We build driverless transport vehicles to order, mostly one to four at a time for a single customer.
Machine builders ask us for a low, battery-driven flat-deck carrier (AGV) that drives under a loaded assembly stand, lifts it and takes it to the next station.

1. Volume: about 60 vehicles a year.
2. Load: evenly loaded stands of 1,000 kg, on a flat deck of at least 1,850 x 900 mm.
3. Stands: their underside is 430 mm above the floor, with 1,300 mm clear between the legs. Lift the feet at least 25 mm, within 10 s, and hold them there without power.
4. Size and mass: no longer than 2,450 mm; no more than 2,000 kg with its load, for the customers' goods lifts.
5. Movement: stations lie beside aisles 1,800 mm wide. It must enter them sideways, without swinging round.
6. Speed and slope: 40 m/min laden on main lanes, which can be closed to people. Ramps of 5% laden, including foot and crest.
7. Energy: 6 hours of work between charges, from the customers' 48 V, 30 A chargers.
8. Safety: ISO 3691-4. Outside the closed lanes fitters walk about. It must detect people across its full width and stop without crushing them, and have a stop button at each end.
9. Orders: over the site's wireless network, or at a screen on the vehicle.
10. Surroundings: indoor halls, 5 to 40 °C, with dust and swarf on the floor.
11. Service: one fitter with hand tools reaches fuses and grease points with the deck in place. A dead vehicle can be isolated from outside and pushed away.
12. Spares: any part can be supplied singly for ten years.

The maker has a machine shop, sheet-metal and welding shops, painting, an electrical workshop and assembly. Its suppliers cover castings, forgings, mouldings, rubber, gears, springs, printed parts, coatings and circuit boards.

## Design

**What the stand and the ramp demand**

1. **Design loads.** I estimate the empty vehicle at 600 kg, but size drives, brakes and casters for 1,700 kg in all, which leaves 100 kg for growth. On a 5% ramp with 2% rolling resistance it needs 1,700 x 9.81 x 0.07 = 1,170 N.

2. **Heights.** The deck's rubber cross strips top out at 412 mm. Switches stop the lift 2 mm short of each end of its 55 mm, so it works from 414 to 465 mm. That passes under the stand with 16 mm to spare and lifts it 35 mm, or 28 mm if the 7 mm strips were pressed flat.

**Going sideways in an 1,800 mm aisle**

3. **Two steered drive wheels on a diagonal, and four casters.** A differential drive has to turn the body, whose corners sweep a circle of 2,368 mm. Four mecanum wheels would go sideways, but each would carry about 4.2 kN on one or two small rollers, and a wheel that lifts on an uneven floor upsets the steering. Two steered wheels, 962 mm apart, set any direction.

4. **Casters carry the payload; springs load the drive wheels.** If the drive wheels were rigid supports, a vehicle rocking on one diagonal would put about 8.3 kN on each. The 200 x 60 tyres are rated at 700 kg (6.9 kN). So four springs of 9.6 N/mm, compressed 44 mm, press each unit down with 1,690 N. With about 500 N of its own weight, the tyre bears 2,190 N. The casters take the other 12.3 kN. On two of them that is 627 kg each, against a rating of 650 kg.

5. **Suspension travel of ±20 mm.** At the ramp's foot a drive wheel drops 0.05 x 440 x 1,340 / 1,780 = 17 mm below the line of the casters.

6. **Ball carriages on profile rails.** The tyre pulls 140 mm below the guide's middle. In plain bushes 105 mm long, the rated 880 N would cause reactions of 2.35 kN. At a friction of 0.2 they hold back 470 N, over a quarter of the spring force. Both rails lie in seats milled in one set-up in a loose plate, which is shimmed to the welded frame.

7. **Travel drive.** The ramp needs 58 N m a wheel. A 2.39 N m servo through a 40:1 hub gearbox gives 2.39 x 40 x 0.92 = 88 N m, and 47 m/min at 3,000 rpm. The motor's peak would put 176 N m on a gearbox rated for 110 N m, so the drive is set to give no more than 110 N m. That still starts 1,700 kg on the ramp at 0.6 m/s², if the tyres grip at 0.5. The gearbox reaches into the wheel, which keeps the load close to its bearings.

8. **Steering.** Even with the whole tyre load at the tread's edge, turning on the spot takes 0.7 x 2,960 N x 0.03 m = 62 N m at full bump. A 0.64 N m servo through 40:1 and a 5:1 ring gear gives 110 N m. The wheel can reverse, so ±120° covers every direction. Slip rings would add nothing. The motor cables coil in a tray above the steering bearing instead.

**Lifting around a battery**

9. **Four worm screw jacks.** A scissor lift wants the middle of the body, where the battery stands with only 53 mm between it and the cover. Hydraulic cylinders would need locking valves to hold a stand overnight. The Tr30x6 screws have a lead angle of 4°, below the friction angle of 5.7° at a friction of 0.1, so they hold without power. Motor brakes back them up.

10. **One lift motor at each end.** A single shaft along the middle would run 214 mm above the floor, through the battery. Each 1.27 N m motor lifts 9.1 kN through 30:1. Load and deck need about 5.7 kN an end. The encoders keep both ends level.

11. **Jacks close to casters.** Each jack stands 135 mm from its caster on a 12 mm platform, so the payload takes a short way to the floor.

12. **Posts take the side load.** The jack heads swivel, so four chromed posts in bronze bushes guide the deck. If one post took the whole braking force of load and deck, 1.2 kN, its 30 mm neck would see 1,200 x 99 / 2,651 = 45 MPa. Its foot would bear 246 N m on one M12 screw, a joint still to be worked out. Only a 10 mm land bears, which lets the deck tilt without jamming. The posts are screwed tight after they have found their places in the welded deck.

13. **Deck.** 5 mm plate on square tubes. A stand on the two cross strips bends it by 4,905 N x 280 mm. The five lengthwise tubes alone take that at about 55 MPa, where S235 yields at 235.

**People near a low vehicle**

14. **Scanners in the gap under the deck, rubber edges below.** Two 270° scanners at opposite corners look out 326 mm above the floor. They miss somebody lying down, so near people the speed is held to 0.1 m/s. With a 70 ms delay and 1,760 N of braking, the vehicle then stops in 12 mm on the level and about 16 mm down the ramp. That takes a grip of 0.4 under the drive wheels, to be tested on dusty floors. An edge yields 20 mm after it switches. A safety-rated camera allows full speed only while it reads the code tape of a closed lane.

15. **The deck's own gap.** The deck can close to 7 mm above the covers. A contact strip under its rim stops the lift and sends it up again.

**Reaching the inside under a fixed deck**

16. **Side skins that lift off.** Four screws free a skin, which rises out from behind the safety edge. Fuses, drives and jack nipples are then in reach. The isolator handle and brake release sit in a side recess. With a flat battery, one screw a unit raises its drive wheel off the floor, and the vehicle rolls on its casters.

**Making, at 60 a year**

- Frame: sawn 40 x 4 tube and laser-cut S355 plate, welded. Mating holes are drilled in jigs afterwards, because welding moves them.
- Skins, covers and brackets: laser-cut and folded sheet, mostly 2 mm, with no press tools.
- Carriers and rail plates: laser-cut, with only the seats milled.
- Hubs, posts and bushes: turned. Ring gears and pinions: hobbed from 42CrMo4.
- Cable drums: sintered PA12, since 120 a year with curved walls don't justify a mould.
- Safety edges, trims and edge rails: extruded, cut from stock lengths; the edges' missing corner pieces are to be moulded.
- Bought: motors, gearboxes, jacks, rails, bearings, casters, tyres, battery and controls.

**Assembly**

1. Weld, drill and paint the frame. Shim the rail plates and fit the rails.
2. Build each drive unit on the bench with its cables coiled. Lower it in, then fit the springs.
3. Fit bevel gearboxes, shafts and jacks, then posts (finger tight), casters and scanners.
4. Fit electrics and battery, then end skins, safety edges, covers and side skins.
5. Lower the deck on, bolt it to the jacks, and tighten the posts at half stroke.

**Check against the brief**

The corner edges, leg guard and stronger casters asked for below are still missing from the model that follows. All three hold up its release, as do the sums still to be worked out for the lift and the posts' feet. The agreement on spares doesn't.

- Volume: suits these processes.
- Load and deck: met on an even floor, missed on an uneven one; 1,000 kg on 2,100 x 1,000 mm with clipped corners. The casters have almost no reserve: on an uneven floor an off-centre load, or drive wheels hanging in a dip, can overload one. They must give way to casters rated for at least 850 kg, half of 1,700 kg with the drive wheels bearing nothing, which may need more room under the platform. What an off-centre load adds has to be worked out first.
- Stands: width, time and holding met on a level floor; 1,114 mm wide, about 5 s, self-locking. The lift isn't shown: about 26 mm with the strips pressed flat and 2 mm of deck sag leaves only 1 mm for the sinking of caster tyres and frame. That sinking has to be worked out, and the stroke lengthened if it is more.
- Length and mass: met, 2,214 mm and 1,600 kg laden, to be weighed.
- Sideways travel: met with the stand on the deck; the wheels turn 90° of their 120°. To fetch or leave a stand sideways, it needs over 2,214 mm between the legs: the buyer must say whether there is.
- Speed: met in closed lanes, 47 m/min. Elsewhere only 6 m/min, the price of scanners set so high.
- Ramps: met on a dry floor, with 58 of 88 N m, 17 of 20 mm of travel and a grip of about 0.27. At a crest the side edges clear the floor by only about 5 mm.
- Energy: 3.8 kWh usable at about 470 W gives 8 hours; to be tested. The charging port takes 30 A, but the buyer must confirm that the chargers' end voltage suits lithium iron phosphate.
- Detection across the full width: missed. Low objects in the outer 137 mm on each side, or 139 mm at each end when it goes sideways, meet no edge head-on. The safety edges must run on round all four corners and switch there too, which takes moulded corner pieces and covers the end skins' corner screws. How their contact strips take the bends, and where their leads go, has to be worked out: the control end's terminal block has no plug free. A carried stand's legs run outside the edges altogether: they need a guard of their own, to be settled with the buyer before release.
- Stop buttons: met, one at each end. The rest of ISO 3691-4: to be tested.
- Wireless and screen: met.
- Heat, dust and swarf: to be tested.
- Service and recovery: met for fuses, jack nipples, isolating and pushing, though freeing a vehicle that is isolated or has a flat battery means taking off both side skins. Greasing the guides and steering gears with the deck in place: to be tested.
- Spares: met for the made parts if the extruded profiles are kept in stock. For bought electronics it depends on their suppliers: ten years' supply must be agreed with them, or a last batch bought into stock when a part is discontinued, which ties up money.

design.py (build123d, millimetres) builds the pieces and their assembly, and ends with product, the parts list, where each made piece names the folder of its shop programs. Its other words: bodies: what moves as one, the first standing still; joins: how the copies of a body hold; joints: a tree, each at 0 in the pose drawn; stops: copies that meet at the end of a range; couples: gears, screws, belts and cables; rolls: how it runs on the floor; springs: their two ends; cables: drawn only; order: each copy with the way it comes from, and how far; show: about six seconds of the product at work; along: threaded on before the wire is fixed; slings: cloth or cord fast to two bodies; carries: the load of its use; yearly: how many are made in a year; spec: the ratings, loads, sizes and flows of such a product; drives: what moves each axis; tools: tool points with their payload. Part 1 of 5:

FILE: design.py
"""Heavy-load flat-deck AGV: two sprung steer-drive units, four casters and a deck on four worm screw jacks."""

import math

from build123d import *


# x runs across, y along; the control end is +y. Sizes are those of the control half: the plain half is the same, turned about z.

# Body
WIDTH, LENGTH, CLIP, MITRE = 1000, 2100, 75, 22.5
SKIRT_Z, LEDGE_Z, PLINTH_Z = 30, 310, 350
SKIN, SKIN_R = 2, 8  # sheet, and the inside radius of the skins
FOLD_R = 2  # inside radius of covers and pans
SEAM_Y, SEAM = 850, 0.6  # joint between side and end skin
END_FLANGE, SCANNER_FLANGE = 125, 80  # at the ends the ledge runs on under the covers
SIDE_FLANGE, SKIN_FOOT_Z, SKIN_LIFT = 74, 62, 4.5  # a side skin's foot is tucked behind the safety edge, and lifts out of it
SERVICE_Y, SERVICE_RECESS, SERVICE_WINDOW, SERVICE_PITCH = 52, (130, 76, 30), (122, 64), 60  # isolator and brake release, in the +x side
PANEL_THREAD, PANEL_NUT, ISOLATOR_SHAFT = 22, (27, 5), (6, 33)  # their thread, their nut, and the isolator's square shaft
PLINTH_X, PLINTH_Y, PLINTH_CLIP = 425, 975, 98
COVER_JOINT_Y = 245
COVER_OPENING = (274, 224, 116)  # middle in x, length, width: for jack head and guide sleeve
COVER_SCREW_XS = (-300, -100, 100, 300)
COVER_TAB = (160, 15, 5)  # width, reach past its screw, and corner radius
FLANGE_SCREW_X = 435  # outside the covers, under the deck's overhang, so that a side skin comes off by itself
END_SCREWS = [(-150, 948), (150, 948)]
LEDGE_SCREW = (35, 1005)
CORNER_SCREW_PITCH, CORNER_SCREW_Z = 58, 42
BAND_Z, BAND_H, BAND_T = 163, 27, 1
BAND_END_X = {"control": 112, "plain": 250}
SLOT_Y, SLOT_Z, SLOT_W, SLOT_H, BAND_BREAK = 280, 170, 30, 180, 124
RECESS = 15
SCREEN_Z, SCREEN_RECESS, SCREEN_BEZEL, SCREEN_GLASS = 218, (192, 122), (166, 108, 4), (154, 92)
SCREEN_BODY, SCREEN_SCREW_PITCH = (156, 98, 25), 120
SCREEN_CLAMP, GASKET, GASKET_FREE = (176, 30), 1, 1.5
PANEL_X, PANEL_Z, PANEL_RECESS = 302, 244, (156, 50)
SOCKET_U, PORT_US, ROCKER_U, BUTTON_U = -52, (-13, 1), 27, 57  # to the right of the panel's middle
SOCKET_D, SOCKET_SCREW_PITCH = 22, 35
PORT_CUT, ROCKER_CUT, BUTTON_D = (7.5, 16), (13, 19.2), 16
STOP_X, STOP_Z, STOP_D, STOP_HEAD, STOP_COLLAR, STOP_STEM, STOP_RISE = -347, 252, 22, (40, 19), (29.5, 11), 18, 39
STOP_TRAVEL, STOP_THREAD, STOP_NUT, STOP_BLOCK, STOP_DEPTH = 5, 13, (29, 6), (10, 38), 47
GRILLE_X, GRILLE_Z, GRILLE_HOLE, GRILLE_PITCH, GRILLE_RINGS = 295, 217, 3, 5.8, 4
SPEAKER_W, SPEAKER_DEPTH, SPEAKER_PITCH, SPEAKER_FLANGE, SPEAKER_RING = 60, 31, 48, 3, (66, 50, 4)
ANTENNA_X, ANTENNA_Z, ANTENNA_CUT = -362, 131, (44, 18)
SCANNER_X, SCANNER_Y, SCANNER_D, SCANNER_TOP = -424, 956, 100, 348
SCANNER_Z, SCANNER_PITCH = 268, 56
LAMP_Z, LAMP_WINDOW, LAMP_SCREW_PITCH = 328, (100, 14), 120
LENS, LAMP_BOARD, LAMP_GAP = (134, 22, 3), (130, 24), 12

# Safety edges
EDGE_Z, EDGE_H, EDGE_OUT, EDGE_WALL, EDGE_BACK = 47, 38, 57, 3, 11
EDGE_L = {"side": 1932, "end": 836}
EDGE_CAP_T, KEEPER, KEEPER_HOLES = 2, (5.5, 10, 13), (3.2, 2.3)  # the screw near each end: how far out, how far in, its length; its holes in rubber and rail
RAIL_FOOT, RAIL_HEAD, RAIL_STEP, RAIL_T = 16, 24, 2.5, 8.5
EDGE_SCREWS = {"side": range(-900, 901, 360), "end": range(-330, 331, 220)}
EDGE_LEAD, LEAD_HOLE = {"side": 600, "end": 60}, 6  # where the contact strip's lead goes in
LEAD_SLEEVE = (4.2, 6.2, 52)  # lines that hole through rail, skin and frame
STRIP, STRIP_Z, STRIP_LEAD = (4, 12), 48, 24  # contact strip, how far out it lies, and its lead from the end

# Deck
DECK_Z, DECK_TOP = 356, 405
MAT_T, TRIM_W = 3, 55
STRIP_Y, STRIP_W, STRIP_H = 475, 100, 7
TONGUE_W, TONGUE_Y, MAT_GAP = 416, 540, 1
JACK_X, JACK_Y, BOLT_SQUARE, BOLT_ACCESS = 325, 755, 54, 25
POST_X, POST_D, RING_D = 200, 35, 52
DECK_PLATE_T, RIB, RIB_WALL = 5, 40, 3
LONG_RIB_XS = (-300, 0, 300)
PAD_X, PAD, PAD_Z = 270, (250, 110, 12), 362
SLEEVE_D, SLEEVE_BORE, SLEEVE_Z, DECK_BUSH_L = 60, 44, 278, 115
SLEEVE_SEAT, SLEEVE_RELIEF = 60, 45  # the length that grips the bush, and the wider bore above it, where the sleeve is welded
DECK_STRIP, DECK_STRIP_IN, DECK_STRIP_R = (8, 6), 28, 50  # contact strip under the rim: section, how far inside the edge, and its bends
DECK_SOCKET_AT, DECK_SOCKET = (-120, 895), (12, 17, 18)  # takes its lead through the end cover: thread, collar and length
EYE_THREAD, DECK_WASHER = 16, (13, 24, 2.5)  # for the eyes by which the deck is hoisted, and under its bolts

# Frame
TUBE, TUBE_WALL = 40, 4
FRAME_Z = 32
LOWER_RAIL_L, UPPER_RAIL_L, END_RAIL_L = 1920, 1760, 820
BAY, BULKHEAD_T, BULKHEAD_CROWN = 440, 10, 390
BULKHEAD_WINDOWS = [(-400, -70, 90, 145), (-400, -70, 185, 285), (0, 400, 245, 285)]  # x from, to, z from, to
WHEEL_WINDOWS = {"middle": (0, 400, 85, 150), "end": (30, 310, 85, 145)}
WINDOW_R, LINER_T = 15, 2
CHEEK_X, CHEEK_T, CHEEK_Y = 478, 8, (940, 870)
CHEEK_WINDOWS = [(700, 810, 190, 254), (700, 900, 88, 145)]  # y from, to, z from, to; a grease gun reaches the jack through the first
PLATFORM_Z, PLATFORM_T, PLATFORM_CLIP = 160, 12, 58
PLATFORM_WINDOW = (920, 440, 120)  # middle in y, width, length
CORNER_PLATE_T = 12
END_POST_X, END_BAR, END_BAR_Y = 160, (380, 100, 8), 980
END_BAR_WINDOW = (968, 260, 52)  # middle in y, width, length
BAY_BEARER_XS, BATTERY_BEARER_XS, POWER_BEARER_XS, BEARER_SCREW_PITCH = (-410, -90), (-200, 200), (320, 425), 400
BRACKET_T, BRACKET_R = 3, 3
SCANNER_BRACKET = (80, -92, -55, 39)  # width; foot, web and tip along the diagonal
SCANNER_FOOT = (-76, 50)  # screws: along the diagonal, and their pitch

# Casters
CASTER_X, CASTER_Y, CASTER_D, CASTER_TRAIL = 325, 890, 125, 35
CASTER_PLATE, CASTER_HOLES = (140, 110, 8), (105, 80)

# Steer-drive unit, about its steering axis
UNIT_X, UNIT_Y = 170, 450
WHEEL_D, WHEEL_W, RIM_D, RIM_BORE, WHEEL_WEB = 200, 60, 150, 128, 11
RIM_SHOULDER, TYRE_RING, TYRE_RING_SCREWS, TYRE_PROUD = (158, 2), (120, 4), 6, 0.3
OUTPUT_D, OUTPUT_PCD, OUTPUT_SCREWS = 63, 50, 8
LEG_X, FORK_T, LEG_W, LEG_R, LEG_NOTCH = 34, 15, 144, 68, (52, 36)
HUB_GEAR_D, HUB_GEAR_FLANGE, HUB_GEAR_PCD, HUB_GEAR_SCREWS, HUB_GEAR_PAD = 94, (118, 8), 106, 8, 12
FORK_Z, FORK_FRONT, FORK_W, FORK_NOSE_R, FORK_BORE, FORK_FLARE = 206, 110, 148, 42, 92, 5
GUSSET, GUSSET_Y = (56, 66, 8), 62
WHEEL_GUARD, GUARD_WING, GUARD_SCREWS = (64, 240), (80, 132), [(-48, 58), (-72, 40)]
GUARD_KNEE, GUARD_RAMP, GUARD_SLOPE, GUARD_RELIEF = 28, (44, 40), 45, 4  # where its two ramps bend down, their width and length
FORK_CABLES = {"Travel": (1, 13), "Steering": (-1, 9)}  # the side of the wheel, and the diameter
CLIP_DOWN, CLIP_WALL, CLIP_TAB, CLIP_SCREW = 31, 2, (13.5, 12, 1.8), 7.5  # a P-clip's place on its ramp; tab and screw are measured from the cable's side
SLEW_BORE, SLEW_D, SLEW_H, SLEW_RACE, SLEW_PCDS, SLEW_SCREWS, SLEW_SINK = 90, 210, 25, 147.5, (112, 187), 12, 8.6
STEER_HUB_D, STEER_HUB_BORE, STEER_HUB_PILOT, STEER_HUB_RISE = 136, 70, 4, 3
STEER_MODULE, RING_TEETH, PINION_TEETH, STEER_BACKLASH = 2.5, 90, 18, 0.15
RING_FACE, RING_BOSS, RING_BORE, RING_PILOT = 18, (208, 2), 146, (160, 4)
PINION_Z, PINION_HUB, PINION_SINK = 211, (30, 11), (20, 8)
STEER_HEAD_L = 76
CARRIER_Z, CARRIER_T, POCKET = 243, 15, 2
CARRIER_SIDE = [(146, -212), (146, -165), (120, -125), (120, 5), (204, 65), (204, 212)]
CARRIER_FIXTURE = (90, 320)  # holes by which it is screwed down for milling
ARM_T, ARM_W, ARM_R, ARM_DISC, ARM_PCD, ARM_SCREWS, STOP_R = 6, 32, 135, (68, 104), 80, 8, 125
STOP_POST, STOP_POST_SINK = (22, 31), (14, 8.5)
STEER_RANGE, STEER_TRIP, STEER_STOP = 120, 123, 130  # the controller's limit, the switches and the posts
STEER_SWITCH, STEER_SWITCH_HOLES = (36, 18, 24), (-12, 0)
TRAVEL_RATIO, STEER_HEAD_RATIO = 40, 40

# Cable cassette: a drum on the fork, in a six-sided tray on the carrier, with a room for each motor's cable
DRUM_D, DRUM_BORE, DRUM_WALL, DRUM_FLOOR, DRUM_GAP = 132, 62, 3, 5, 2
DRUM_RIM, DRUM_HOOK, DRUM_BOSS = 122, 65, (14, 28)  # degrees of each rim and of the hook that leads onto it; the boss under the upper clip
HUB_WAY, DRUM_BEND = 24, 40  # how far off the axis the cables rise, and the radius of their bends in the drum
TRAY_FLATS, TRAY_T, TRAY_PLAY = 330, 1.5, 1
TRAY_EXIT, TRAY_MOUTH, LID_NOTCH = 240, 114, (130, 66)  # the way that the wall faces along which the cables leave, and how far it runs on from its middle
TRAY_STANDOFFS, TRAY_STANDOFF_SIZES = {"Tray": 35, "Shelf": 15, "Lid": 10}, (8, 8)  # their lengths; across flats, and length of either thread
TRAY_PCD, TRAY_SEAT = 348, (14, 1)
# Each coil winds and unwinds by 145 degrees or more before it lies tight on the drum or on the wall
CABLE_COILS = {"Travel": (660, 154, 108), "Steering": (840, 152, 88)}  # degrees of cable; its last clip, out from the axis and along the wall

# Suspension
BUMP = 20  # travel each way: the foot or the crest of a 5% ramp takes 17
GUIDE_X, CARRIAGE_Z, GUIDE_SEAT = 180, 140, (26, 4)  # the guide rails' places, and width and depth of their milled seats
RAIL_PLATE, RAIL_PLATE_ZS, RAIL_PLATE_ARCH = (408, 12), (50, 220), (252, 162)  # width and thickness; bottom and top; width and top of the opening for the motor
RAIL_PLATE_BOLTS, RAIL_SHIM = (280, (68, 202)), (11, 17, 0.5)  # shims under each bolt, more or fewer to suit the welded bulkhead
GUIDE_L, GUIDE_W, GUIDE_H, GUIDE_WAIST, GUIDE_PITCH, GUIDE_HOLE = 160, 23, 22, 16.6, 60, (7, 11, 9)  # profile rail size 25, ISO 12090-1
CARRIAGE, CARRIAGE_BLOCK, CARRIAGE_GAP, CARRIAGE_HOLES, CARRIAGE_TAP = (104.6, 48, 40), 78.6, 5.5, (50, 35), 8  # its long carriage
GUIDE_LEG_Z, GUIDE_LEG_T, GUIDE_LEG_KNEE, GUIDE_LEG_R = 100, 18, 182, 12
GUIDE_LEG_HEAD, GUIDE_LEG_BOLTS, GUIDE_LEG_TAP, LEG_SEAT_R = (72, 22), (28, 48), 20, 7
L_PLATE_T, L_PLATE_R, L_PLATE_LEG, L_PLATE_TIP, L_PLATE_SWING, L_PLATE_BOLT_Z = 8, 10, 62, 155, 182, 185
L_PLATE_W, L_PLATE_BOLT_XS = {"middle": 300, "end": 240}, {"middle": (-120, -40, 40, 120), "end": (-66, -22, 22, 66)}  # their heads leave a socket its way up to the springs' lock nuts
SPRING_X, SPRING_Y, SPRING_HOLE = 90, 180, 16
SPRING_D, SPRING_WIRE, SPRING_COILS, SPRING_FITTED, SPRING_FREE = 56, 5, 5, 68, 112
SPRING_SEAT = (56, 4, 6, 24)  # diameter, flange, pilot and stem
JACKING_X, JACKING_Y, JACKING_SCREW = 132, 185, (50, 18, 7.5)  # length, flats and head

# Lift
STROKE = 55
WORM_RATIO, BEVEL_RATIO, SCREW_D, SCREW_LEAD = 15, 2, 30, 6  # Tr30x6
JACK_D, JACK_H, JACK_NECK, JACK_BARREL, JACK_TUBE = 84, 88, (46, 8), (52, 116), (46, 62)
JACK_FOOT, JACK_FOOT_Y, JACK_BOLTS = (104, 138, 10), 21, [(s * x, y) for s in (-1, 1) for x, y in ((42, -38), (32, 80))]
NIPPLE_ZS = (40, 66)  # for the gear and for the nut, on both flanks of a jack
WORM_CENTRES, WORM_Z, WORM, WORM_NOSE, JOURNAL = 42, 42, (22, 72), 90, 15
WORM_WHEEL, NUT_HUB, COLLAR, BALL_D = (66, 18), (40, 68), (38, 8), 28
HEAD_D, HEAD_T, HEAD_HUB = 100, 16, (44, 26)
BELLOWS_DS, BELLOWS_FOLDS, BELLOWS_WALL, CUFF_GRIP = (54, 68), 12, 3, 1.4  # the wall is measured along the radius
POST_BASE_D, POST_TOP, POST_FLOAT = 50, 390, 4  # until its screw is tight, a post shifts so far every way, to suit the welded deck
POST_NECK, POST_LAND, POST_TAPER = 30, 10, 8
POST_WAIST, POST_WAIST_ZS = 40, (10, 22, 70)  # clears coupling and cable bridge wherever the post is set; top of the foot, of the ramp and of the waist
BEVEL_W, BEVEL_FOOT, BEVEL_HOLES, BEVEL_NOSE, BEVEL_SHAFT = 70, (100, 70), (86, 50), 65, 70
COUPLING, SHAFT_GAP, JACK_SLIDE = (32, 50), 2, 26  # a jack slides so far out of its coupling, and then lifts out by itself
BRIDGE_X, BRIDGE_L, BRIDGE_H, BRIDGE_YS = 157, 200, 63, (53, 23, -14)  # toe, web and lip, from the cross shaft
BRIDGE_FOOT, BRIDGE_TIES = (40, 150), range(-84, 85, 24)
KEY, KEYWAY, KEY_IN = (16, 5), (3, 2.3), 12  # DIN 6885 A 5 x 5 x 16: depths in shaft and hub, middle from the shaft's end
LIFT_SWITCH_X, LIFT_SWITCH = -150, (12, 45, 18)  # diameter, length, nose
OVERRUN, SWITCH_SETTING = 2, 3  # from a switch to its stop, and its travel each way in its slot
SWITCH_BRACKET, SWITCH_FOOT = (42, 40, 172), (26, 26)

# Servo motors: flange, pilot, bolt circle, screw, shaft, shaft length, body length
TRAVEL_MOTOR = (80, 70, 90, 5, 19, 35, 144)
STEER_MOTOR = (60, 50, 70, 5, 14, 30, 95)
LIFT_MOTOR = (60, 50, 70, 5, 14, 30, 128)
MOTOR_KEYS = {14: (5, 2, 2.3), 19: (6, 2.5, 2.8)}  # DIN 6885, by the shaft: width, height above the shaft and depth in the hub
MOTOR_FLANGE_T, MOTOR_PLUG, MOTOR_PLUG_Z, SPINDLE_D = 8, (18, 24, 16), -70, 12

# Electrics
BATTERY, PAN_H = (560, 380, 220), 30
BATTERY_POLES, POLE = (-158, 60, 120, 165), (22, 12, 35)  # minus, switch, charger and plus; diameter, length and depth under the top
BATTERY_DATA, DATA_SOCKET = (150, 125), (16, 12)  # its CAN socket, in the -x wall: along it and above the foot; diameter and length
RETAINER_XS, RETAINER, RETAINER_SCREWS = (-150, 150), (60, 42), (36, 322)
PACKING, RETAINER_SETTING = (6.4, 12, 1.6), 2  # washers behind a retainer, more or fewer to suit the bay, and its travel each way in its slots
PLATE_T, BAY_PLATE, POWER_PLATE = 5, (-435, -70), (300, 450)
EAR, EAR_T, PORT = 12, 2, (12, 14, 10)  # mounting ears and plugs of the cased units
FUSED_TAPS, TAP_FUSE = {"Isolator": [1], "Second contactor": [1, 3]}, (12, 18, 6)  # plugs from which a thin wire leaves; diameter, height and stud of their fuses
BAY_WALL_X, BAY_WALL_FOOT, BAY_WALL_TOP, BAY_WALL_LIP, BAY_WALL_SCREWS = -68, 40, 292, 26, (-52, (110, 260))
BAY_WALL_TIES = {"left": 260, "Travel": 550, "Steering": 590, "right": 640}  # where cables cross its top
# Cased units: middle, size of the case, plugs
BAY_UNITS = {  # at both ends
    "Steering drive": ((-150, 320), (120, 100, 40), 6), "Travel drive": ((-150, 450), (120, 100, 40), 6), "Lift drive": ((-150, 580), (120, 100, 40), 6),
    "Terminal block": ((-330, 404), (170, 60, 75), 13)}
CONTROL_UNITS = {
    "Computer": ((-330, 311), (150, 110, 50), 6), "Safety controller": ((-330, 472), (140, 60, 75), 7), "Network switch": ((-330, 535), (110, 50, 28), 6)}
PLAIN_UNITS = {  # on the same holes as the control end's
    "Converter": (*CONTROL_UNITS["Computer"][:2], 3), "Wireless client": (*CONTROL_UNITS["Network switch"][:2], 3)}
POWER_UNITS = {
    "Main fuse": ((375, 165), (110, 36, 40), 2), "Isolator": ((375, 98), (100, 66, 70), 3), "First contactor": ((375, 22), (100, 56, 65), 3),
    "Second contactor": ((375, -46), (100, 56, 65), 5), "Precharge resistor": ((375, -102), (80, 28, 22), 2), "Bus block": ((375, -158), (116, 56, 45), 6)}
BOARD_T, BOARD_R, BOARD_AT, BOARD, BOARD_HOLES, STANDOFF = 1.6, 2, (-315, 613), (140, 90), (130, 80), 10
STANDOFF_SIZES = (5.5, 6)  # across flats, and length of either thread
BOARD_PLUGS = {"supply": (-52, -34), "bus": (-26, -34), "lamp": (22, -34), "left": (-48, 34), "right": (-16, 34), "down": (16, 34), "up": (48, 34)}
CAMERA_Y, CAMERA = 718, (60, 56, 40)

# Screws: pitch, tap drill and clearance hole; head diameters and keys
PITCH = {3: 0.5, 4: 0.7, 5: 0.8, 6: 1, 8: 1.25, 10: 1.5, 12: 1.75, 16: 2}
CORE = {3: 2.5, 4: 3.3, 5: 4.2, 6: 5, 8: 6.8, 10: 8.5, 12: 10.2, 16: 14}
CLEAR = {3: 3.4, 4: 4.5, 5: 5.5, 6: 6.6, 8: 9, 10: 11, 12: 13.5}
CAP_HEAD = {3: (5.5, 2.5), 4: (7, 3), 5: (8.5, 4), 6: (10, 5), 8: (13, 6), 10: (16, 8), 12: (18, 10)}
BUTTON_HEAD = {3: (5.7, 2), 4: (7.6, 2.5), 5: (9.5, 3)}
PLAY, PRESS, LEAD_IN = 0.06, 0.08, 0.5  # off a shaft that slides in, onto one that is pressed, and the chamfer on both
GUIDE_PLAY, UNIT_PLAY = 0.5, 0.2  # off the deck's posts, and between the parts of a bought unit
TYRE_GRIP = 0.09  # onto a hub in its tyre's band
HEAVY_WASHER = {5: (5.3, 15, 2), 12: (13, 35, 5)}  # DIN 7349 and DIN 6340

# Worked out from the sizes above
SIDE_X, END_Y = WIDTH / 2, LENGTH / 2
INNER_X, INNER_Y = SIDE_X - SKIN, END_Y - SKIN
OUTER_R = SKIN_R + SKIN
FLOOR_Z, SHOULDER_Z, CROWN_Z = FRAME_Z + TUBE, LEDGE_Z - SKIN, PLINTH_Z - SKIN
BULKHEAD_YS = (UNIT_Y - (BAY + BULKHEAD_T) / 2, UNIT_Y + (BAY + BULKHEAD_T) / 2)
END_BAY_Y = BULKHEAD_YS[1] + BULKHEAD_T / 2
COVER_TAB_XS = (COVER_SCREW_XS[0], COVER_SCREW_XS[-1])
JACK_Z = PLATFORM_Z + PLATFORM_T
PLATE_Z = DECK_TOP - MAT_T - DECK_PLATE_T
CROSS_RIB_YS = (JACK_Y - (PAD[1] + RIB) / 2, JACK_Y + (PAD[1] + RIB) / 2)
AXLE_Z = WHEEL_D / 2
PINION_X = -STEER_MODULE * (RING_TEETH + PINION_TEETH) / 2
RING_Z = CARRIER_Z - RING_BOSS[1] - RING_FACE
CARRIER_TOP = CARRIER_Z + CARRIER_T
SLEW_Z = CARRIER_TOP - POCKET
ARM_Z = SLEW_Z + SLEW_H + STEER_HUB_RISE
STOP_ANGLE = STEER_STOP + math.degrees(math.asin((ARM_W + STOP_POST[0]) / 2 / STOP_R))
SWITCH_ANGLE = STEER_TRIP + math.degrees(math.asin(ARM_W / 2 / STOP_R))
DRUM_Z, HOOK_X = ARM_Z + ARM_T, DRUM_BEND * math.sqrt(2) - HUB_WAY
TRAY_Z = CARRIER_TOP - TRAY_SEAT[1] + TRAY_STANDOFFS["Tray"]
SHELF_Z = TRAY_Z + TRAY_T + TRAY_STANDOFFS["Shelf"]
LID_Z = SHELF_Z + TRAY_T + TRAY_STANDOFFS["Lid"]
COIL_FLOORS = {"Travel": TRAY_Z + TRAY_T, "Steering": SHELF_Z + TRAY_T}
DRUM_SEATS = {"Travel": DRUM_FLOOR, "Steering": SHELF_Z - DRUM_Z}
L_PLATE_TOP = CARRIER_Z - BUMP
SEAT_Z = SLEW_Z + SPRING_FITTED
L_PLATE_WALL = {"middle": BAY / 2, "end": BAY / 2 - RAIL_SHIM[2] - RAIL_PLATE[1]}
GUIDE_Y = L_PLATE_WALL["end"] + GUIDE_SEAT[1]
GUIDE_LEG_Y, GUIDE_LEG_TOP = GUIDE_Y - CARRIAGE[2], CARRIER_Z + POCKET - CARRIAGE_Z
LEG_SEAT = (CARRIAGE[1] + 2 * (LEG_SEAT_R + 1), GUIDE_LEG_HEAD[0] + LEG_SEAT_R + 1)
NUT_Z = WORM_Z - NUT_HUB[1] / 2
SCREW_Z = NUT_Z - STROKE
HEAD_Z = PAD_Z - HEAD_T - HEAD_HUB[1] - JACK_Z
BALL_Z = HEAD_Z + BALL_D / 2
POST_HOLE = 12 + 2 * POST_FLOAT
CROSS_SHAFT_X = (BEVEL_SHAFT + SHAFT_GAP, JACK_X - WORM_NOSE - SHAFT_GAP)
CROSS_SHAFT_L = CROSS_SHAFT_X[1] - CROSS_SHAFT_X[0]
LIFT_SWITCH_ZS = (SLEEVE_Z + OVERRUN, SLEEVE_Z + STROKE - OVERRUN)
UNIT_Z = FLOOR_Z + PLATE_T
BATTERY_Z = FLOOR_Z + BRACKET_T
CASED_UNITS = BAY_UNITS | CONTROL_UNITS | PLAIN_UNITS | POWER_UNITS

X, Y, Z = Vector(1, 0, 0), Vector(0, 1, 0), Vector(0, 0, 1)
ON, UNDER = (Align.CENTER, Align.CENTER, Align.MIN), (Align.CENTER, Align.CENTER, Align.MAX)
CUT = Mode.SUBTRACT


# ---------------------------------------------------------------- Features that many pieces share

def at(x, y, z, up=Z, along=None):
    """A place whose own z points up and whose own x points along; on a wall, its own y is upright."""
    up = Vector(up).normalized()
    return Location(Plane((x, y, z), x_dir=along or (X if abs(up.Z) > 0.9 else Z.cross(up)), z_dir=up))


def each(outer, inner):
    return [a * b for a in outer for b in inner]


def grid(dx, dy, z=0):
    return [Pos(x * dx / 2, y * dy / 2, z) for x in (-1, 1) for y in (-1, 1)]


def pair_of(dx, z=0):
    return [Pos(x * dx / 2, 0, z) for x in (-1, 1)]


def bolt_circle(d, count, z=0, start=0):
    return [Rot(0, 0, start + 360 * k / count) * Pos(d / 2, 0, z) for k in range(count)]


def holes(places, d, depth):
    with Locations(*places):
        Cylinder(d / 2, depth, align=UNDER, mode=CUT)


def slots(places, d, travel, depth):
    """Upright slots in a wall, by which a piece is set so far each way."""
    for place in places:
        with BuildSketch(Plane(place)) as slot:
            SlotCenterToCenter(2 * travel, d, rotation=90)
        extrude(slot.sketch, -depth, mode=CUT)


def blind_taps(places, m, depth):
    holes(places, m, depth)
    holes(places, CORE[m], depth + 3 * PITCH[m])


def seats(places, d, depth):
    """Holes that take a pilot or a bush, with a lead-in at the mouth."""
    holes(places, d, depth)
    with Locations(*places):
        Cone(d / 2, d / 2 + LEAD_IN, LEAD_IN, align=UNDER, mode=CUT)


def pockets(places, w, l, r, depth):
    for place in places:
        with BuildSketch(Plane(place)) as pocket:
            RectangleRounded(w, l, r)
        extrude(pocket.sketch, -depth, mode=CUT)


def countersinks(places, m, depth):
    holes(places, CLEAR[m], depth)
    with Locations(*places):
        Cone(m / 2, 1.12 * m, 0.62 * m, align=UNDER, mode=CUT)


def disc(d, z0, z1, mode=Mode.ADD):
    with Locations((0, 0, z0)):
        Cylinder(d / 2, z1 - z0, align=ON, mode=mode)


def block(w, l, z0, z1, at_xy=(0, 0), mode=Mode.ADD):
    with Locations((*at_xy, z0)):
        Box(w, l, z1 - z0, align=ON, mode=mode)


def half_section(*corners):
    """What is revolved about z: corners (diameter, z), with a third number where one is chamfered."""
    with BuildSketch() as section:
        Polygon(*[(c[0] / 2, c[1]) for c in corners], align=None)
        for d, z, size in (c for c in corners if len(c) == 3):
            chamfer(section.vertices().sort_by_distance((d / 2, z, 0))[0], size)
    return Plane.XZ * section.sketch


def turned(*corners):
    with BuildPart() as piece:
        revolve(half_section(*corners), Axis.Z)
    return piece.part


def folded(line, t, r):
    """The section of a sheet t thick that lies to the left of line, bent at the inside radius r."""
    front = [Vector(*p) for p in line]
    ways = [(b - a).normalized() for a, b in zip(front, front[1:])]
    lefts = [Z.cross(w) for w in ways]
    shifts = [lefts[0], *((a + b) / (1 + a.dot(b)) for a, b in zip(lefts, lefts[1:])), lefts[-1]]
    back = [p + s * t for p, s in zip(front, shifts)]
    with BuildSketch() as section:
        Polygon(*front, *back[::-1], align=None)
        for k in range(1, len(front) - 1):
            to_left = ways[k - 1].cross(ways[k]).Z > 0
            fillet(section.vertices().sort_by_distance(front[k])[0], r + t * to_left)
            fillet(section.vertices().sort_by_distance(back[k])[0], r + t * (not to_left))
    return section.sketch


def quarter_bend(t, r):
    """The section of a right-angled bend about the origin."""
    with BuildSketch() as section:
        Circle(r + t)
        Circle(r, mode=CUT)
        Rectangle(r + t, r + t, align=(Align.MIN, Align.MIN), mode=Mode.INTERSECT)
    return section.sketch


def tray(floor, t, r, height, open_sides=()):
    """A sheet whose top is the flat floor at z = 0, with a wall folded down from each side that isn't open; floor runs anticlockwise."""
    corners = [Vector(*p) for p in floor]
    sides = list(zip(corners, corners[1:] + corners[:1]))
    with BuildPart() as sheet:
        with BuildSketch():
            Polygon(*floor, align=None)
        extrude(amount=-t)
        for k, (a, b) in enumerate(sides):
            if k in open_sides:
                continue
            way = (b - a).normalized()
            ends = []  # the bend stops short of a corner, and the wall reaches on to close it
            for n in ((k - 1) % len(sides), (k + 1) % len(sides)):
                turn = way.get_angle(sides[n][1] - sides[n][0])
                ends.append((0, 0) if n in open_sides else (t / 2, r * math.tan(math.radians(turn / 2)) - 0.2))
            plane = Plane(b - Z * (r + t), x_dir=way.cross(Z), z_dir=-way)
            extrude(plane.offset(ends[1][0]) * quarter_bend(t, r), (b - a).length - ends[0][0] - ends[1][0], dir=-way)
            with BuildSketch(plane.offset(-ends[1][1])):
                with Locations((r, 0)):
                    Rectangle(t, height - r - t, align=(Align.MIN, Align.MAX))
            extrude(amount=(b - a).length + ends[0][1] + ends[1][1])
    return sheet.part


def rectangle(w, l):
    return [(-w / 2, -l / 2), (w / 2, -l / 2), (w / 2, l / 2), (-w / 2, l / 2)]


def hexagon(flats):
    """With a side facing +x; anticlockwise from the end of that side."""
    return [tuple(Vector(flats / math.sqrt(3), 0).rotate(Axis.Z, a))[:2] for a in range(30, 360, 60)]


def octagon(inset):
    """The outline of body and deck, so far inside; anticlockwise from the +x side."""
    x, y, c = SIDE_X - inset, END_Y - inset, CLIP - inset * (2 - math.sqrt(2))
    half = [(x, c - y), (x, y - c), (x - c, y), (c - x, y)]
    return half + [(-u, -v) for u, v in half]


def facets(inset):
    """The sides of that outline: kind, middle, outward direction and length."""
    corners = [Vector(*p) for p in octagon(inset)]
    return [(kind, (a + b) / 2, (b - a).normalized().cross(Z), (b - a).length) for kind, a, b in zip(("side", "corner", "end", "corner") * 2, corners, corners[1:] + corners[:1])]


def facet_length(kind, inset):
    return next(length for k, _, _, length in facets(inset) if k == kind)


def on_facets(kind, inset, z):
    return [at(middle.X, middle.Y, z, out) for k, middle, out, _ in facets(inset) if k == kind]


def tube_section(size, wall):
    with BuildSketch() as section:
        RectangleRounded(size, size, 2 * wall)
        RectangleRounded(size - 2 * wall, size - 2 * wall, wall, mode=CUT)
    return section.sketch


def mitred(section, length):
    """A length along x with both ends cut for a corner of 45 degrees; it grows shorter toward +y."""
    with BuildPart() as piece:
        extrude(Plane.YZ * section, length / 2 + RIB, both=True)
        for end in (-1, 1):
            split(bisect_by=Plane((end * length / 2, 0, 0), z_dir=(end, math.tan(math.radians(MITRE)), 0)), keep=Keep.BOTTOM)
    return piece.part


def gear_outline(module, teeth, backlash):
    """Involute teeth of 20 degrees, seen along the axis, with a tooth on +x."""
    pitch_r, pressure = module * teeth / 2, math.radians(20)
    base_r, tip_r, root_r = pitch_r * math.cos(pressure), pitch_r + module, pitch_r - 1.25 * module

    def flank(r, k, side):
        roll = math.acos(min(base_r / r, 1))
        half = math.pi / teeth / 2 - backlash / pitch_r / 2 + math.tan(pressure) - pressure - math.tan(roll) + roll
        return Vector(r, 0).rotate(Axis.Z, math.degrees(2 * math.pi * k / teeth + side * half))

    low_r = max(base_r, root_r)
    radii = [low_r + (tip_r - low_r) * f for f in (0, 0.15, 0.4, 0.7, 1)]
    edges = []
    for k in range(teeth):
        for side in (-1, 1):
            edges.append(Edge.make_spline([flank(r, k, side) for r in radii]))
            if low_r > root_r:
                edges.append(Edge.make_line(flank(root_r, k, side), flank(low_r, k, side)))
        edges.append(Edge.make_three_point_arc(flank(tip_r, k, -1), flank(tip_r, k, 0), flank(tip_r, k, 1)))
        edges.append(Edge.make_three_point_arc(flank(root_r, k, 1), flank(root_r, k + 0.5, 0), flank(root_r, k + 1, -1)))
    return Face(Wire(edges))


def keyseats(d, zs):
    """Closed keyways on the +x side of a shaft along z."""
    for z in zs:
        with BuildSketch(Plane((d / 2 - KEYWAY[0], 0, z), x_dir=Z, z_dir=X)) as seat:
            SlotOverall(*KEY)
        extrude(seat.sketch, KEY[1], mode=CUT)


def keyed_bore(d, z0, z1, width=KEY[1], depth=KEYWAY[1]):
    disc(d, z0, z1, CUT)
    block(d / 2 + depth, width, z0, z1, ((d / 2 + depth) / 2, 0), CUT)


# ---------------------------------------------------------------- Patterns that two pieces share

HALVES = [Rot(0, 0, 0), Rot(0, 0, 180)]
CONTROL, PLAIN = HALVES
UNDERSIDE = at(0, 0, 0, -Z)
JACK_SPOTS = [Pos(x, JACK_Y, JACK_Z) for x in (-JACK_X, JACK_X)]
POST_SPOTS = [Pos(x, JACK_Y) for x in (-POST_X, POST_X)]
CASTER_SPOTS = [Pos(x, CASTER_Y) for x in (-CASTER_X, CASTER_X)]
DECK_BOLTS = each([Pos(x, JACK_Y) for x in (-JACK_X, JACK_X)], grid(BOLT_SQUARE, BOLT_SQUARE))
CORNER_SCREWS = each(on_facets("corner", 0, CORNER_SCREW_Z), pair_of(CORNER_SCREW_PITCH))
SCANNER_SPOT = Pos(SCANNER_X, SCANNER_Y) * Rot(0, 0, 135)
SCANNER_FEET = [Pos(SCANNER_FOOT[0], y * SCANNER_FOOT[1] / 2) for y in (-1, 1)]
SWITCH_BRACKET_SPOT = Pos(LIFT_SWITCH_X, JACK_Y, JACK_Z)
SWITCH_FEET = [Pos(SWITCH_FOOT[0], y * SWITCH_FOOT[1] / 2) for y in (-1, 1)]
BEVEL_SPOT = Pos(0, JACK_Y + WORM_CENTRES, JACK_Z)
BRIDGE_SPOTS = [BEVEL_SPOT * Pos(x, 0) for x in (-BRIDGE_X, BRIDGE_X)]
BRIDGE_FEET = each([Pos(0, BRIDGE_FOOT[0])], pair_of(BRIDGE_FOOT[1]))
GUIDE_SPOTS = [at(x, GUIDE_Y, CARRIAGE_Z, -Y, Z) for x in (-GUIDE_X, GUIDE_X)]
GUIDE_SCREWS = [Pos(x * GUIDE_PITCH, 0) for x in (-1, 0, 1)]
GUIDE_SEATS = [Pos(x + (GUIDE_SEAT[0] - GUIDE_W) / 2, sum(RAIL_PLATE_ZS) / 2, RAIL_PLATE[1]) for x in (-GUIDE_X, GUIDE_X)]
RAIL_PLATE_SPOTS = each([Pos(0, z) for z in RAIL_PLATE_BOLTS[1]], pair_of(RAIL_PLATE_BOLTS[0]))
LEG_SEATS = [at(x, GUIDE_LEG_Y - LEG_SEAT[1] / 2, 0, -Z) for x in (-GUIDE_X, GUIDE_X)]
LEG_BOLTS = each([Pos(x, GUIDE_LEG_Y - GUIDE_LEG_HEAD[0] / 2) for x in (-GUIDE_X, GUIDE_X)], grid(*GUIDE_LEG_BOLTS))
JACKING_SPOTS = [Pos(-JACKING_X, JACKING_Y)]
GUARD_SPOTS = [Pos(x, s * y) for x, y in GUARD_SCREWS for s in (-1, 1)]
CLIP_SPOTS = {name: Pos(side * GUARD_KNEE, 0) * Rot(0, side * GUARD_SLOPE, 0) * Pos(side * CLIP_DOWN, 0) * Rot(0, 0, 90) for name, (side, _) in FORK_CABLES.items()}
CLIP_HOLES = {name: Pos(d / 2 + CLIP_SCREW, 0) for name, (_, d) in FORK_CABLES.items()}
CLIP_SCREWS = [CLIP_SPOTS[name] * hole for name, hole in CLIP_HOLES.items()]
DRUM_HALVES = {"Travel": PLAIN, "Steering": CONTROL}
DRUM_CLIPS = {name: half * Pos(HOOK_X, DRUM_BEND) * Rot(0, 0, -90) for name, half in DRUM_HALVES.items()}
DRUM_SCREWS = [DRUM_CLIPS[name] * hole for name, hole in CLIP_HOLES.items()]
TRAY_SPOT, TRAY_POSTS = Rot(0, 0, TRAY_EXIT), bolt_circle(TRAY_PCD, 3, start=30)
TRAY_CLIPS = {name: Pos(out, -along) * PLAIN for name, (_, out, along) in CABLE_COILS.items()}
SPRING_SPOTS = [Pos(x, SPRING_Y) for x in (-SPRING_X, SPRING_X)]
STOP_SPOTS = [Rot(0, 0, a) * Pos(STOP_R, 0, CARRIER_TOP) for a in (-STOP_ANGLE, STOP_ANGLE)]
STEER_SWITCH_SPOTS = [Rot(0, 0, a) * Pos(STOP_R, 0, CARRIER_TOP) for a in (-SWITCH_ANGLE, SWITCH_ANGLE)]
STEER_SWITCH_SCREWS = [Pos(x, 0) for x in STEER_SWITCH_HOLES]
SERVICE_SPOT = at(INNER_X - SERVICE_RECESS[2], SERVICE_Y, FLOOR_Z + SKIN + SERVICE_RECESS[1] / 2, X)
RELEASE_SPOT, HANDLE_SPOT = each([SERVICE_SPOT], pair_of(SERVICE_PITCH))
EDGE_SPOTS = {"side": at(-SIDE_X, 0, EDGE_Z, -X, Y), "end": at(0, END_Y, EDGE_Z, Y, -X)}
SPEAKER_SPOTS = [at(x, END_Y, GRILLE_Z, Y) for x in (-GRILLE_X, GRILLE_X)]
STOP_SPOT, ANTENNA_SPOT = at(STOP_X, END_Y, STOP_Z, Y), at(ANTENNA_X, END_Y, ANTENNA_Z, Y)
SCREEN_SPOT, PANEL_SPOT = at(0, END_Y - RECESS, SCREEN_Z, Y), at(PANEL_X, END_Y - RECESS, PANEL_Z, Y)
LAMP_SPOTS = each(HALVES, [at(-PLINTH_X, 0, LAMP_Z, -X)])


def lifted(places, z):
    return [p * Pos(0, 0, z) for p in places]


def motor_screws(motor, z=0):
    return bolt_circle(motor[2], 4, z, 45)


def ear_holes(size):
    """Four screws for a wide case, two for a narrow one."""
    return grid(size[0] + EAR, size[1] - 20) if size[1] > 70 else pair_of(size[0] + EAR)


def unit_screws(units):
    return [Pos(*middle) * p for middle, size, _ in units.values() for p in ear_holes(size)]


def plug_xs(size, count):
    return [(size[0] - 20) * (k / (count - 1) - 0.5) for k in range(count)]


def edge_holes(kind, depth):
    """Through the skirt, for the screws and the lead of a safety edge."""
    holes([EDGE_SPOTS[kind] * Pos(u, 0) for u in EDGE_SCREWS[kind]], CLEAR[4], depth)
    holes([EDGE_SPOTS[kind] * Pos(EDGE_LEAD[kind], 0)], LEAD_HOLE, depth)


# ---------------------------------------------------------------- Frame: one weldment

def frame_tube(length):
    with BuildPart() as tube:
        extrude(Plane.YZ * tube_section(TUBE, TUBE_WALL), length / 2, both=True)
    return tube.part


def lower_rail(kind, length):
    """Its +y wall is tapped for the safety edge."""
    with BuildPart() as rail:
        add(frame_tube(length))
        z = EDGE_Z - FRAME_Z - TUBE / 2
        holes([at(u, TUBE / 2, z, Y) for u in EDGE_SCREWS[kind]], 4, TUBE / 2)
        holes([at(EDGE_LEAD[kind] * (1 if kind == "side" else -1), TUBE / 2, z, Y)], LEAD_HOLE, TUBE)
    return rail.part


def make_lower_side_rail():
    return lower_rail("side", LOWER_RAIL_L)


def make_lower_end_rail():
    return lower_rail("end", END_RAIL_L)


def make_upper_rail():
    return frame_tube(UPPER_RAIL_L)


def make_end_post():
    return frame_tube(SHOULDER_Z - END_BAR[2] - FLOOR_Z)


def make_bearer():
    with BuildPart() as bearer:
        add(frame_tube(BAY))
        holes(pair_of(BEARER_SCREW_PITCH, TUBE / 2), 4, TUBE / 2)
    return bearer.part


def bulkhead_plate(kind):
    """Drawn lying: its own y is the height above the floor."""
    rail_x, end_x = INNER_X - TUBE, INNER_X - SKIN
    half = [(rail_x, FRAME_Z), (rail_x, FLOOR_Z), (end_x, FLOOR_Z), (end_x, SHOULDER_Z - TUBE), (rail_x, SHOULDER_Z - TUBE), (rail_x, SHOULDER_Z), (BULKHEAD_CROWN, SHOULDER_Z), (BULKHEAD_CROWN, CROWN_Z)]
    with BuildPart() as bulkhead:
        with BuildSketch():
            Polygon(*half, *[(-x, y) for x, y in half[::-1]], align=None)
            for x0, x1, z0, z1 in (*BULKHEAD_WINDOWS, WHEEL_WINDOWS[kind]):
                with Locations(((x0 + x1) / 2, (z0 + z1) / 2)):
                    RectangleRounded(x1 - x0, z1 - z0, WINDOW_R, mode=CUT)
        extrude(amount=BULKHEAD_T)
        holes([Pos(BAY_WALL_SCREWS[0], z, BULKHEAD_T) for z in BAY_WALL_SCREWS[1]], 5, BULKHEAD_T)
        blind_taps([at(x, CROWN_Z, BULKHEAD_T / 2, Y) for x in COVER_SCREW_XS], 5, 11)
        blind_taps([at(x, SHOULDER_Z, BULKHEAD_T / 2, Y) for x in (-FLANGE_SCREW_X, FLANGE_SCREW_X)], 5, 11)
    return bulkhead.part


def make_bulkhead():
    with BuildPart() as bulkhead:
        add(bulkhead_plate("middle"))
        holes([Pos(UNIT_X + x, L_PLATE_BOLT_Z, BULKHEAD_T) for x in L_PLATE_BOLT_XS["middle"]], 10, BULKHEAD_T)
        holes(each([Pos(x, RETAINER_SCREWS[1], BULKHEAD_T) for x in RETAINER_XS], pair_of(RETAINER_SCREWS[0])), 6, BULKHEAD_T)
    return bulkhead.part


def make_end_bulkhead():
    with BuildPart() as bulkhead:
        add(bulkhead_plate("end"))
        holes(each([Pos(UNIT_X, 0, BULKHEAD_T)], RAIL_PLATE_SPOTS), 10, BULKHEAD_T)
    return bulkhead.part


def window_liner(k):
    """A rubber strip stuck round a window that cables pass; in the bulkhead's own axes."""
    x0, x1, z0, z1 = BULKHEAD_WINDOWS[k]
    with BuildPart() as liner:
        with BuildSketch(Plane.XY.offset(-LINER_T)):
            with Locations(((x0 + x1) / 2, (z0 + z1) / 2)):
                RectangleRounded(x1 - x0, z1 - z0, WINDOW_R)
                RectangleRounded(x1 - x0 - 2 * LINER_T, z1 - z0 - 2 * LINER_T, WINDOW_R - LINER_T, mode=CUT)
        extrude(amount=BULKHEAD_T + 2 * LINER_T)
    return liner.part


def make_cheek():
    height = SHOULDER_Z - TUBE - FLOOR_Z
    foot, top = (y - END_BAY_Y for y in CHEEK_Y)
    with BuildPart() as cheek:
        with BuildSketch():
            Polygon((0, 0), (foot, 0), (foot, height - (foot - top)), (top, height), (0, height), align=None)
            for y0, y1, z0, z1 in CHEEK_WINDOWS:
                with Locations(((y0 + y1) / 2 - END_BAY_Y, (z0 + z1) / 2 - FLOOR_Z)):
                    RectangleRounded(y1 - y0, z1 - z0, WINDOW_R, mode=CUT)
        extrude(amount=CHEEK_T)
    return cheek.part


def make_platform():
    """Carries casters, jacks and posts; drawn in its place in plan."""
    x, y = CHEEK_X - CHEEK_T / 2, INNER_Y - TUBE
    with BuildPart() as platform:
        with BuildSketch():
            Polygon((-x, END_BAY_Y), (x, END_BAY_Y), (x, y - PLATFORM_CLIP), (x - PLATFORM_CLIP, y), (PLATFORM_CLIP - x, y), (-x, y - PLATFORM_CLIP), align=None)
            with Locations((0, PLATFORM_WINDOW[0])):
                RectangleRounded(*PLATFORM_WINDOW[1:], 25, mode=CUT)
            with Locations(*each([Pos(0, JACK_Y)], pair_of(2 * JACK_X + JACK_SLIDE))):
                SlotCenterToCenter(JACK_SLIDE, JACK_TUBE[0] + 4, mode=CUT)
        extrude(amount=PLATFORM_T)
        down, up = Pos(0, 0, -PLATFORM_Z), Pos(0, 0, PLATFORM_T)
        for places, d in (
                (each(CASTER_SPOTS, grid(*CASTER_HOLES, PLATFORM_T)), 12),
                (each(JACK_SPOTS, [down * Pos(*p) for p in JACK_BOLTS]), 8),
                (each([down * BEVEL_SPOT], grid(*BEVEL_HOLES)), 6),
                (each([up * SCANNER_SPOT], SCANNER_FEET) + each([down * SWITCH_BRACKET_SPOT], SWITCH_FEET) + each([down], each(BRIDGE_SPOTS, BRIDGE_FEET)), 5),
                (each([up * Pos(0, CAMERA_Y)], ear_holes(CAMERA)), 4)):
            holes(places, d, PLATFORM_T)
        holes(lifted(POST_SPOTS, PLATFORM_T), POST_HOLE, PLATFORM_T)
    return platform.part


def make_corner_plate():
    """Ties a side rail to an end rail; its origin is the middle of its outer edge, which faces +y."""
    to_own = on_facets("corner", SKIN, 0)[0].position
    _, first, second, *_ = octagon(SKIN)
    plan = [(INNER_X - TUBE, LOWER_RAIL_L / 2), (INNER_X, LOWER_RAIL_L / 2), first, second, (END_RAIL_L / 2, INNER_Y), (END_RAIL_L / 2, INNER_Y - TUBE)]
    with BuildPart() as plate:
        with BuildSketch() as outline:
            Polygon(*[(Vector(*p) - to_own).rotate(Axis.Z, 45) for p in plan], align=None)
            fillet(outline.vertices().group_by(Axis.Y)[-1], SKIN_R + 1)
        extrude(amount=CORNER_PLATE_T)
        blind_taps(each([at(0, 0, CORNER_PLATE_T / 2, Y)], pair_of(CORNER_SCREW_PITCH)), 4, 10)
    return plate.part


def make_end_bar():
    with BuildPart() as bar:
        with BuildSketch():
            RectangleRounded(*END_BAR[:2], 5)
            with Locations((0, END_BAR_WINDOW[0] - END_BAR_Y)):
                RectangleRounded(*END_BAR_WINDOW[1:], WINDOW_R, mode=CUT)
        extrude(amount=END_BAR[2])
        holes([Pos(x, y - END_BAR_Y, END_BAR[2]) for x, y in (*END_SCREWS, LEDGE_SCREW)], 5, END_BAR[2])
    return bar.part


def make_battery_pan():
    return tray(rectangle(BATTERY[0] + 1, BATTERY[1] + 1), BRACKET_T, BRACKET_R, PAN_H)

def make_service_pan():
    """Stands on the lower rail, behind the service skin's window."""
    w, h, depth = SERVICE_RECESS
    with BuildPart() as pan:
        add(recess_pan(w, h, depth + SKIN - SEAM))
        holes(pair_of(SERVICE_PITCH), PANEL_THREAD + 0.3, SKIN)
    return pan.part


# ---------------------------------------------------------------- Skins and covers, drawn in their places

def make_side_skin():
    with BuildPart() as skin:
        section = folded([(SIDE_FLANGE - SIDE_X, LEDGE_Z), (-SIDE_X, LEDGE_Z), (-SIDE_X, SKIN_FOOT_Z)], SKIN, SKIN_R)
        extrude(Plane.XZ * section, SEAM_Y - SEAM, both=True)
        with BuildSketch(Plane(at(-SIDE_X, SLOT_Y, SLOT_Z, -X))):
            SlotOverall(SLOT_H, SLOT_W, rotation=90)
        extrude(amount=-SKIN, mode=CUT)
        holes([Pos(-FLANGE_SCREW_X, s * y, LEDGE_Z) for y in BULKHEAD_YS for s in (-1, 1)], CLEAR[5], SKIN)
    return skin.part


def make_service_skin():
    """The +x side skin; its window leaves isolator and brake release within reach."""
    with BuildPart() as skin:
        add(make_side_skin())
        pockets([PLAIN * SERVICE_SPOT * Pos(0, 0, SERVICE_RECESS[2] + SKIN)], *SERVICE_WINDOW, 8, SKIN)
    return skin.part


def make_skirt_strip():
    """Lies under a side edge's rail, so that the edge stays on when the skin comes off."""
    with BuildPart() as strip:
        block(SKIN, 2 * (SEAM_Y - SEAM), SKIRT_Z, SKIN_FOOT_Z - SEAM, (SKIN / 2 - SIDE_X, 0))
        edge_holes("side", SKIN)
    return strip.part


def end_skin():
    """End wall, two corners and two returns, each with its share of the ledge folded in; the mitres are welded and ground."""
    # the mitres are drawn open, as they leave the brake
    def line(inset):
        corners = octagon(inset)
        return [Vector(*p) for p in ((SIDE_X - inset, SEAM_Y), *corners[1:5], (inset - SIDE_X, SEAM_Y))]

    outer = line(OUTER_R)
    with BuildPart() as skin:
        extrude(Plane.XY.offset(SKIRT_Z) * folded(line(0), SKIN, SKIN_R), LEDGE_Z - OUTER_R - SKIRT_Z)
        for k in range(5):
            inner = line(SCANNER_FLANGE if k == 3 else END_FLANGE)
            way = (outer[k + 1] - outer[k]).normalized()
            start, stop = way * (SEAM / 2) * (k > 0), way * (SEAM / 2) * (k < 4)
            a, b = outer[k] + start, outer[k + 1] - stop
            extrude(Plane(b + Z * (LEDGE_Z - OUTER_R), x_dir=way.cross(Z), z_dir=-way) * quarter_bend(SKIN, SKIN_R), (b - a).length, dir=-way)
            with BuildSketch(Plane.XY.offset(SHOULDER_Z)):
                Polygon(a, b, inner[k + 1] - stop, inner[k] + start, align=None)
            extrude(amount=SKIN)
        holes(lifted([SCANNER_SPOT], LEDGE_Z), SCANNER_D + 4, SKIN)
        edge_holes("end", SKIN)
        holes([at(x, EDGE_SCREWS["side"][-1], EDGE_Z, X * x) for x in (-SIDE_X, SIDE_X)], CLEAR[4], SKIN)
        holes(CORNER_SCREWS[:4], CLEAR[4], SKIN)
        holes([Pos(*p, LEDGE_Z) for p in END_SCREWS], CLEAR[5], SKIN)
        holes([STOP_SPOT], STOP_D + 0.3, SKIN)
    return skin.part


def make_control_end_skin():
    with BuildPart() as skin:
        add(end_skin())
        for spot, size in ((SCREEN_SPOT, SCREEN_RECESS), (PANEL_SPOT, PANEL_RECESS)):
            with BuildSketch(Plane(spot).offset(RECESS)):
                RectangleRounded(*size, 1)
            extrude(amount=-SKIN, mode=CUT)
    return skin.part


def make_plain_end_skin():
    grille = [Pos(0, 0)] + [p for k in range(1, GRILLE_RINGS + 1) for p in bolt_circle(2 * k * GRILLE_PITCH, 6 * k)]
    with BuildPart() as skin:
        add(end_skin())
        holes(each(SPEAKER_SPOTS, grille), GRILLE_HOLE, SKIN)
        holes([Pos(*LEDGE_SCREW, LEDGE_Z)], CLEAR[5], SKIN)
        with Locations(ANTENNA_SPOT):
            Box(*ANTENNA_CUT, SKIN, align=UNDER, mode=CUT)
    return skin.part


def recess_pan(w, h, depth=RECESS):
    """Welded behind an opening of that size; z = 0 is the floor that shows, and the walls rise to the skin."""
    with BuildPart() as pan:
        with Locations(at(0, 0, -SKIN, -Z)):
            add(tray(rectangle(w - 2 * FOLD_R, h - 2 * FOLD_R), SKIN, FOLD_R, depth))
    return pan.part


def make_slot_pan():
    return recess_pan(SLOT_W + 2, SLOT_H + 2)


def make_screen_pan():
    with BuildPart() as pan:
        add(recess_pan(*SCREEN_RECESS))
        block(SCREEN_BODY[0] + 1, SCREEN_BODY[1] + 1, -SKIN, 0, mode=CUT)
    return pan.part


def make_switch_pan():
    with BuildPart() as pan:
        add(recess_pan(*PANEL_RECESS))
        holes([Pos(SOCKET_U, 0)], SOCKET_D + 0.3, SKIN)
        holes(each([Pos(SOCKET_U, 0)], pair_of(SOCKET_SCREW_PITCH)), CLEAR[3], SKIN)
        holes([Pos(BUTTON_U, 0)], BUTTON_D + 0.2, SKIN)
        for u, size in ((ROCKER_U, ROCKER_CUT), *((u, PORT_CUT) for u in PORT_US)):
            block(*size, -SKIN, 0, (u, 0), CUT)
    return pan.part


def make_speaker_ring():
    """Welded behind a grille."""
    w, bore, t = SPEAKER_RING
    with BuildPart() as frame:
        with BuildSketch():
            RectangleRounded(w, w, 6)
            Circle(bore / 2, mode=CUT)
        extrude(amount=t)
        holes(grid(SPEAKER_PITCH, SPEAKER_PITCH, t), 3, t)
    return frame.part


def make_screen_clamp():
    """Screwed to the screen's back; its legs bear on the pan."""
    x, leg = SCREEN_CLAMP[0] / 2, SCREEN_BODY[2] - SKIN - GASKET
    with BuildPart() as clamp:
        extrude(Plane.XZ * folded([(-x, leg), (-x, -SKIN), (x, -SKIN), (x, leg)], SKIN, FOLD_R), SCREEN_CLAMP[1] / 2, both=True)
        holes(pair_of(SCREEN_SCREW_PITCH), CLEAR[4], SKIN)
    return clamp.part


def cover_tabs(play=0.0):
    """They carry an end cover's inner edge on the middle bulkhead, and lie in notches of the middle cover."""
    width, reach, r = COVER_TAB
    tip = BULKHEAD_YS[0] - reach - play
    with BuildSketch() as tabs:
        with Locations(*[(x, tip) for x in COVER_TAB_XS]):
            RectangleRounded(width + 2 * play, COVER_JOINT_Y - tip + 2 * r, r + play, align=(Align.CENTER, Align.MIN))
    return tabs.sketch
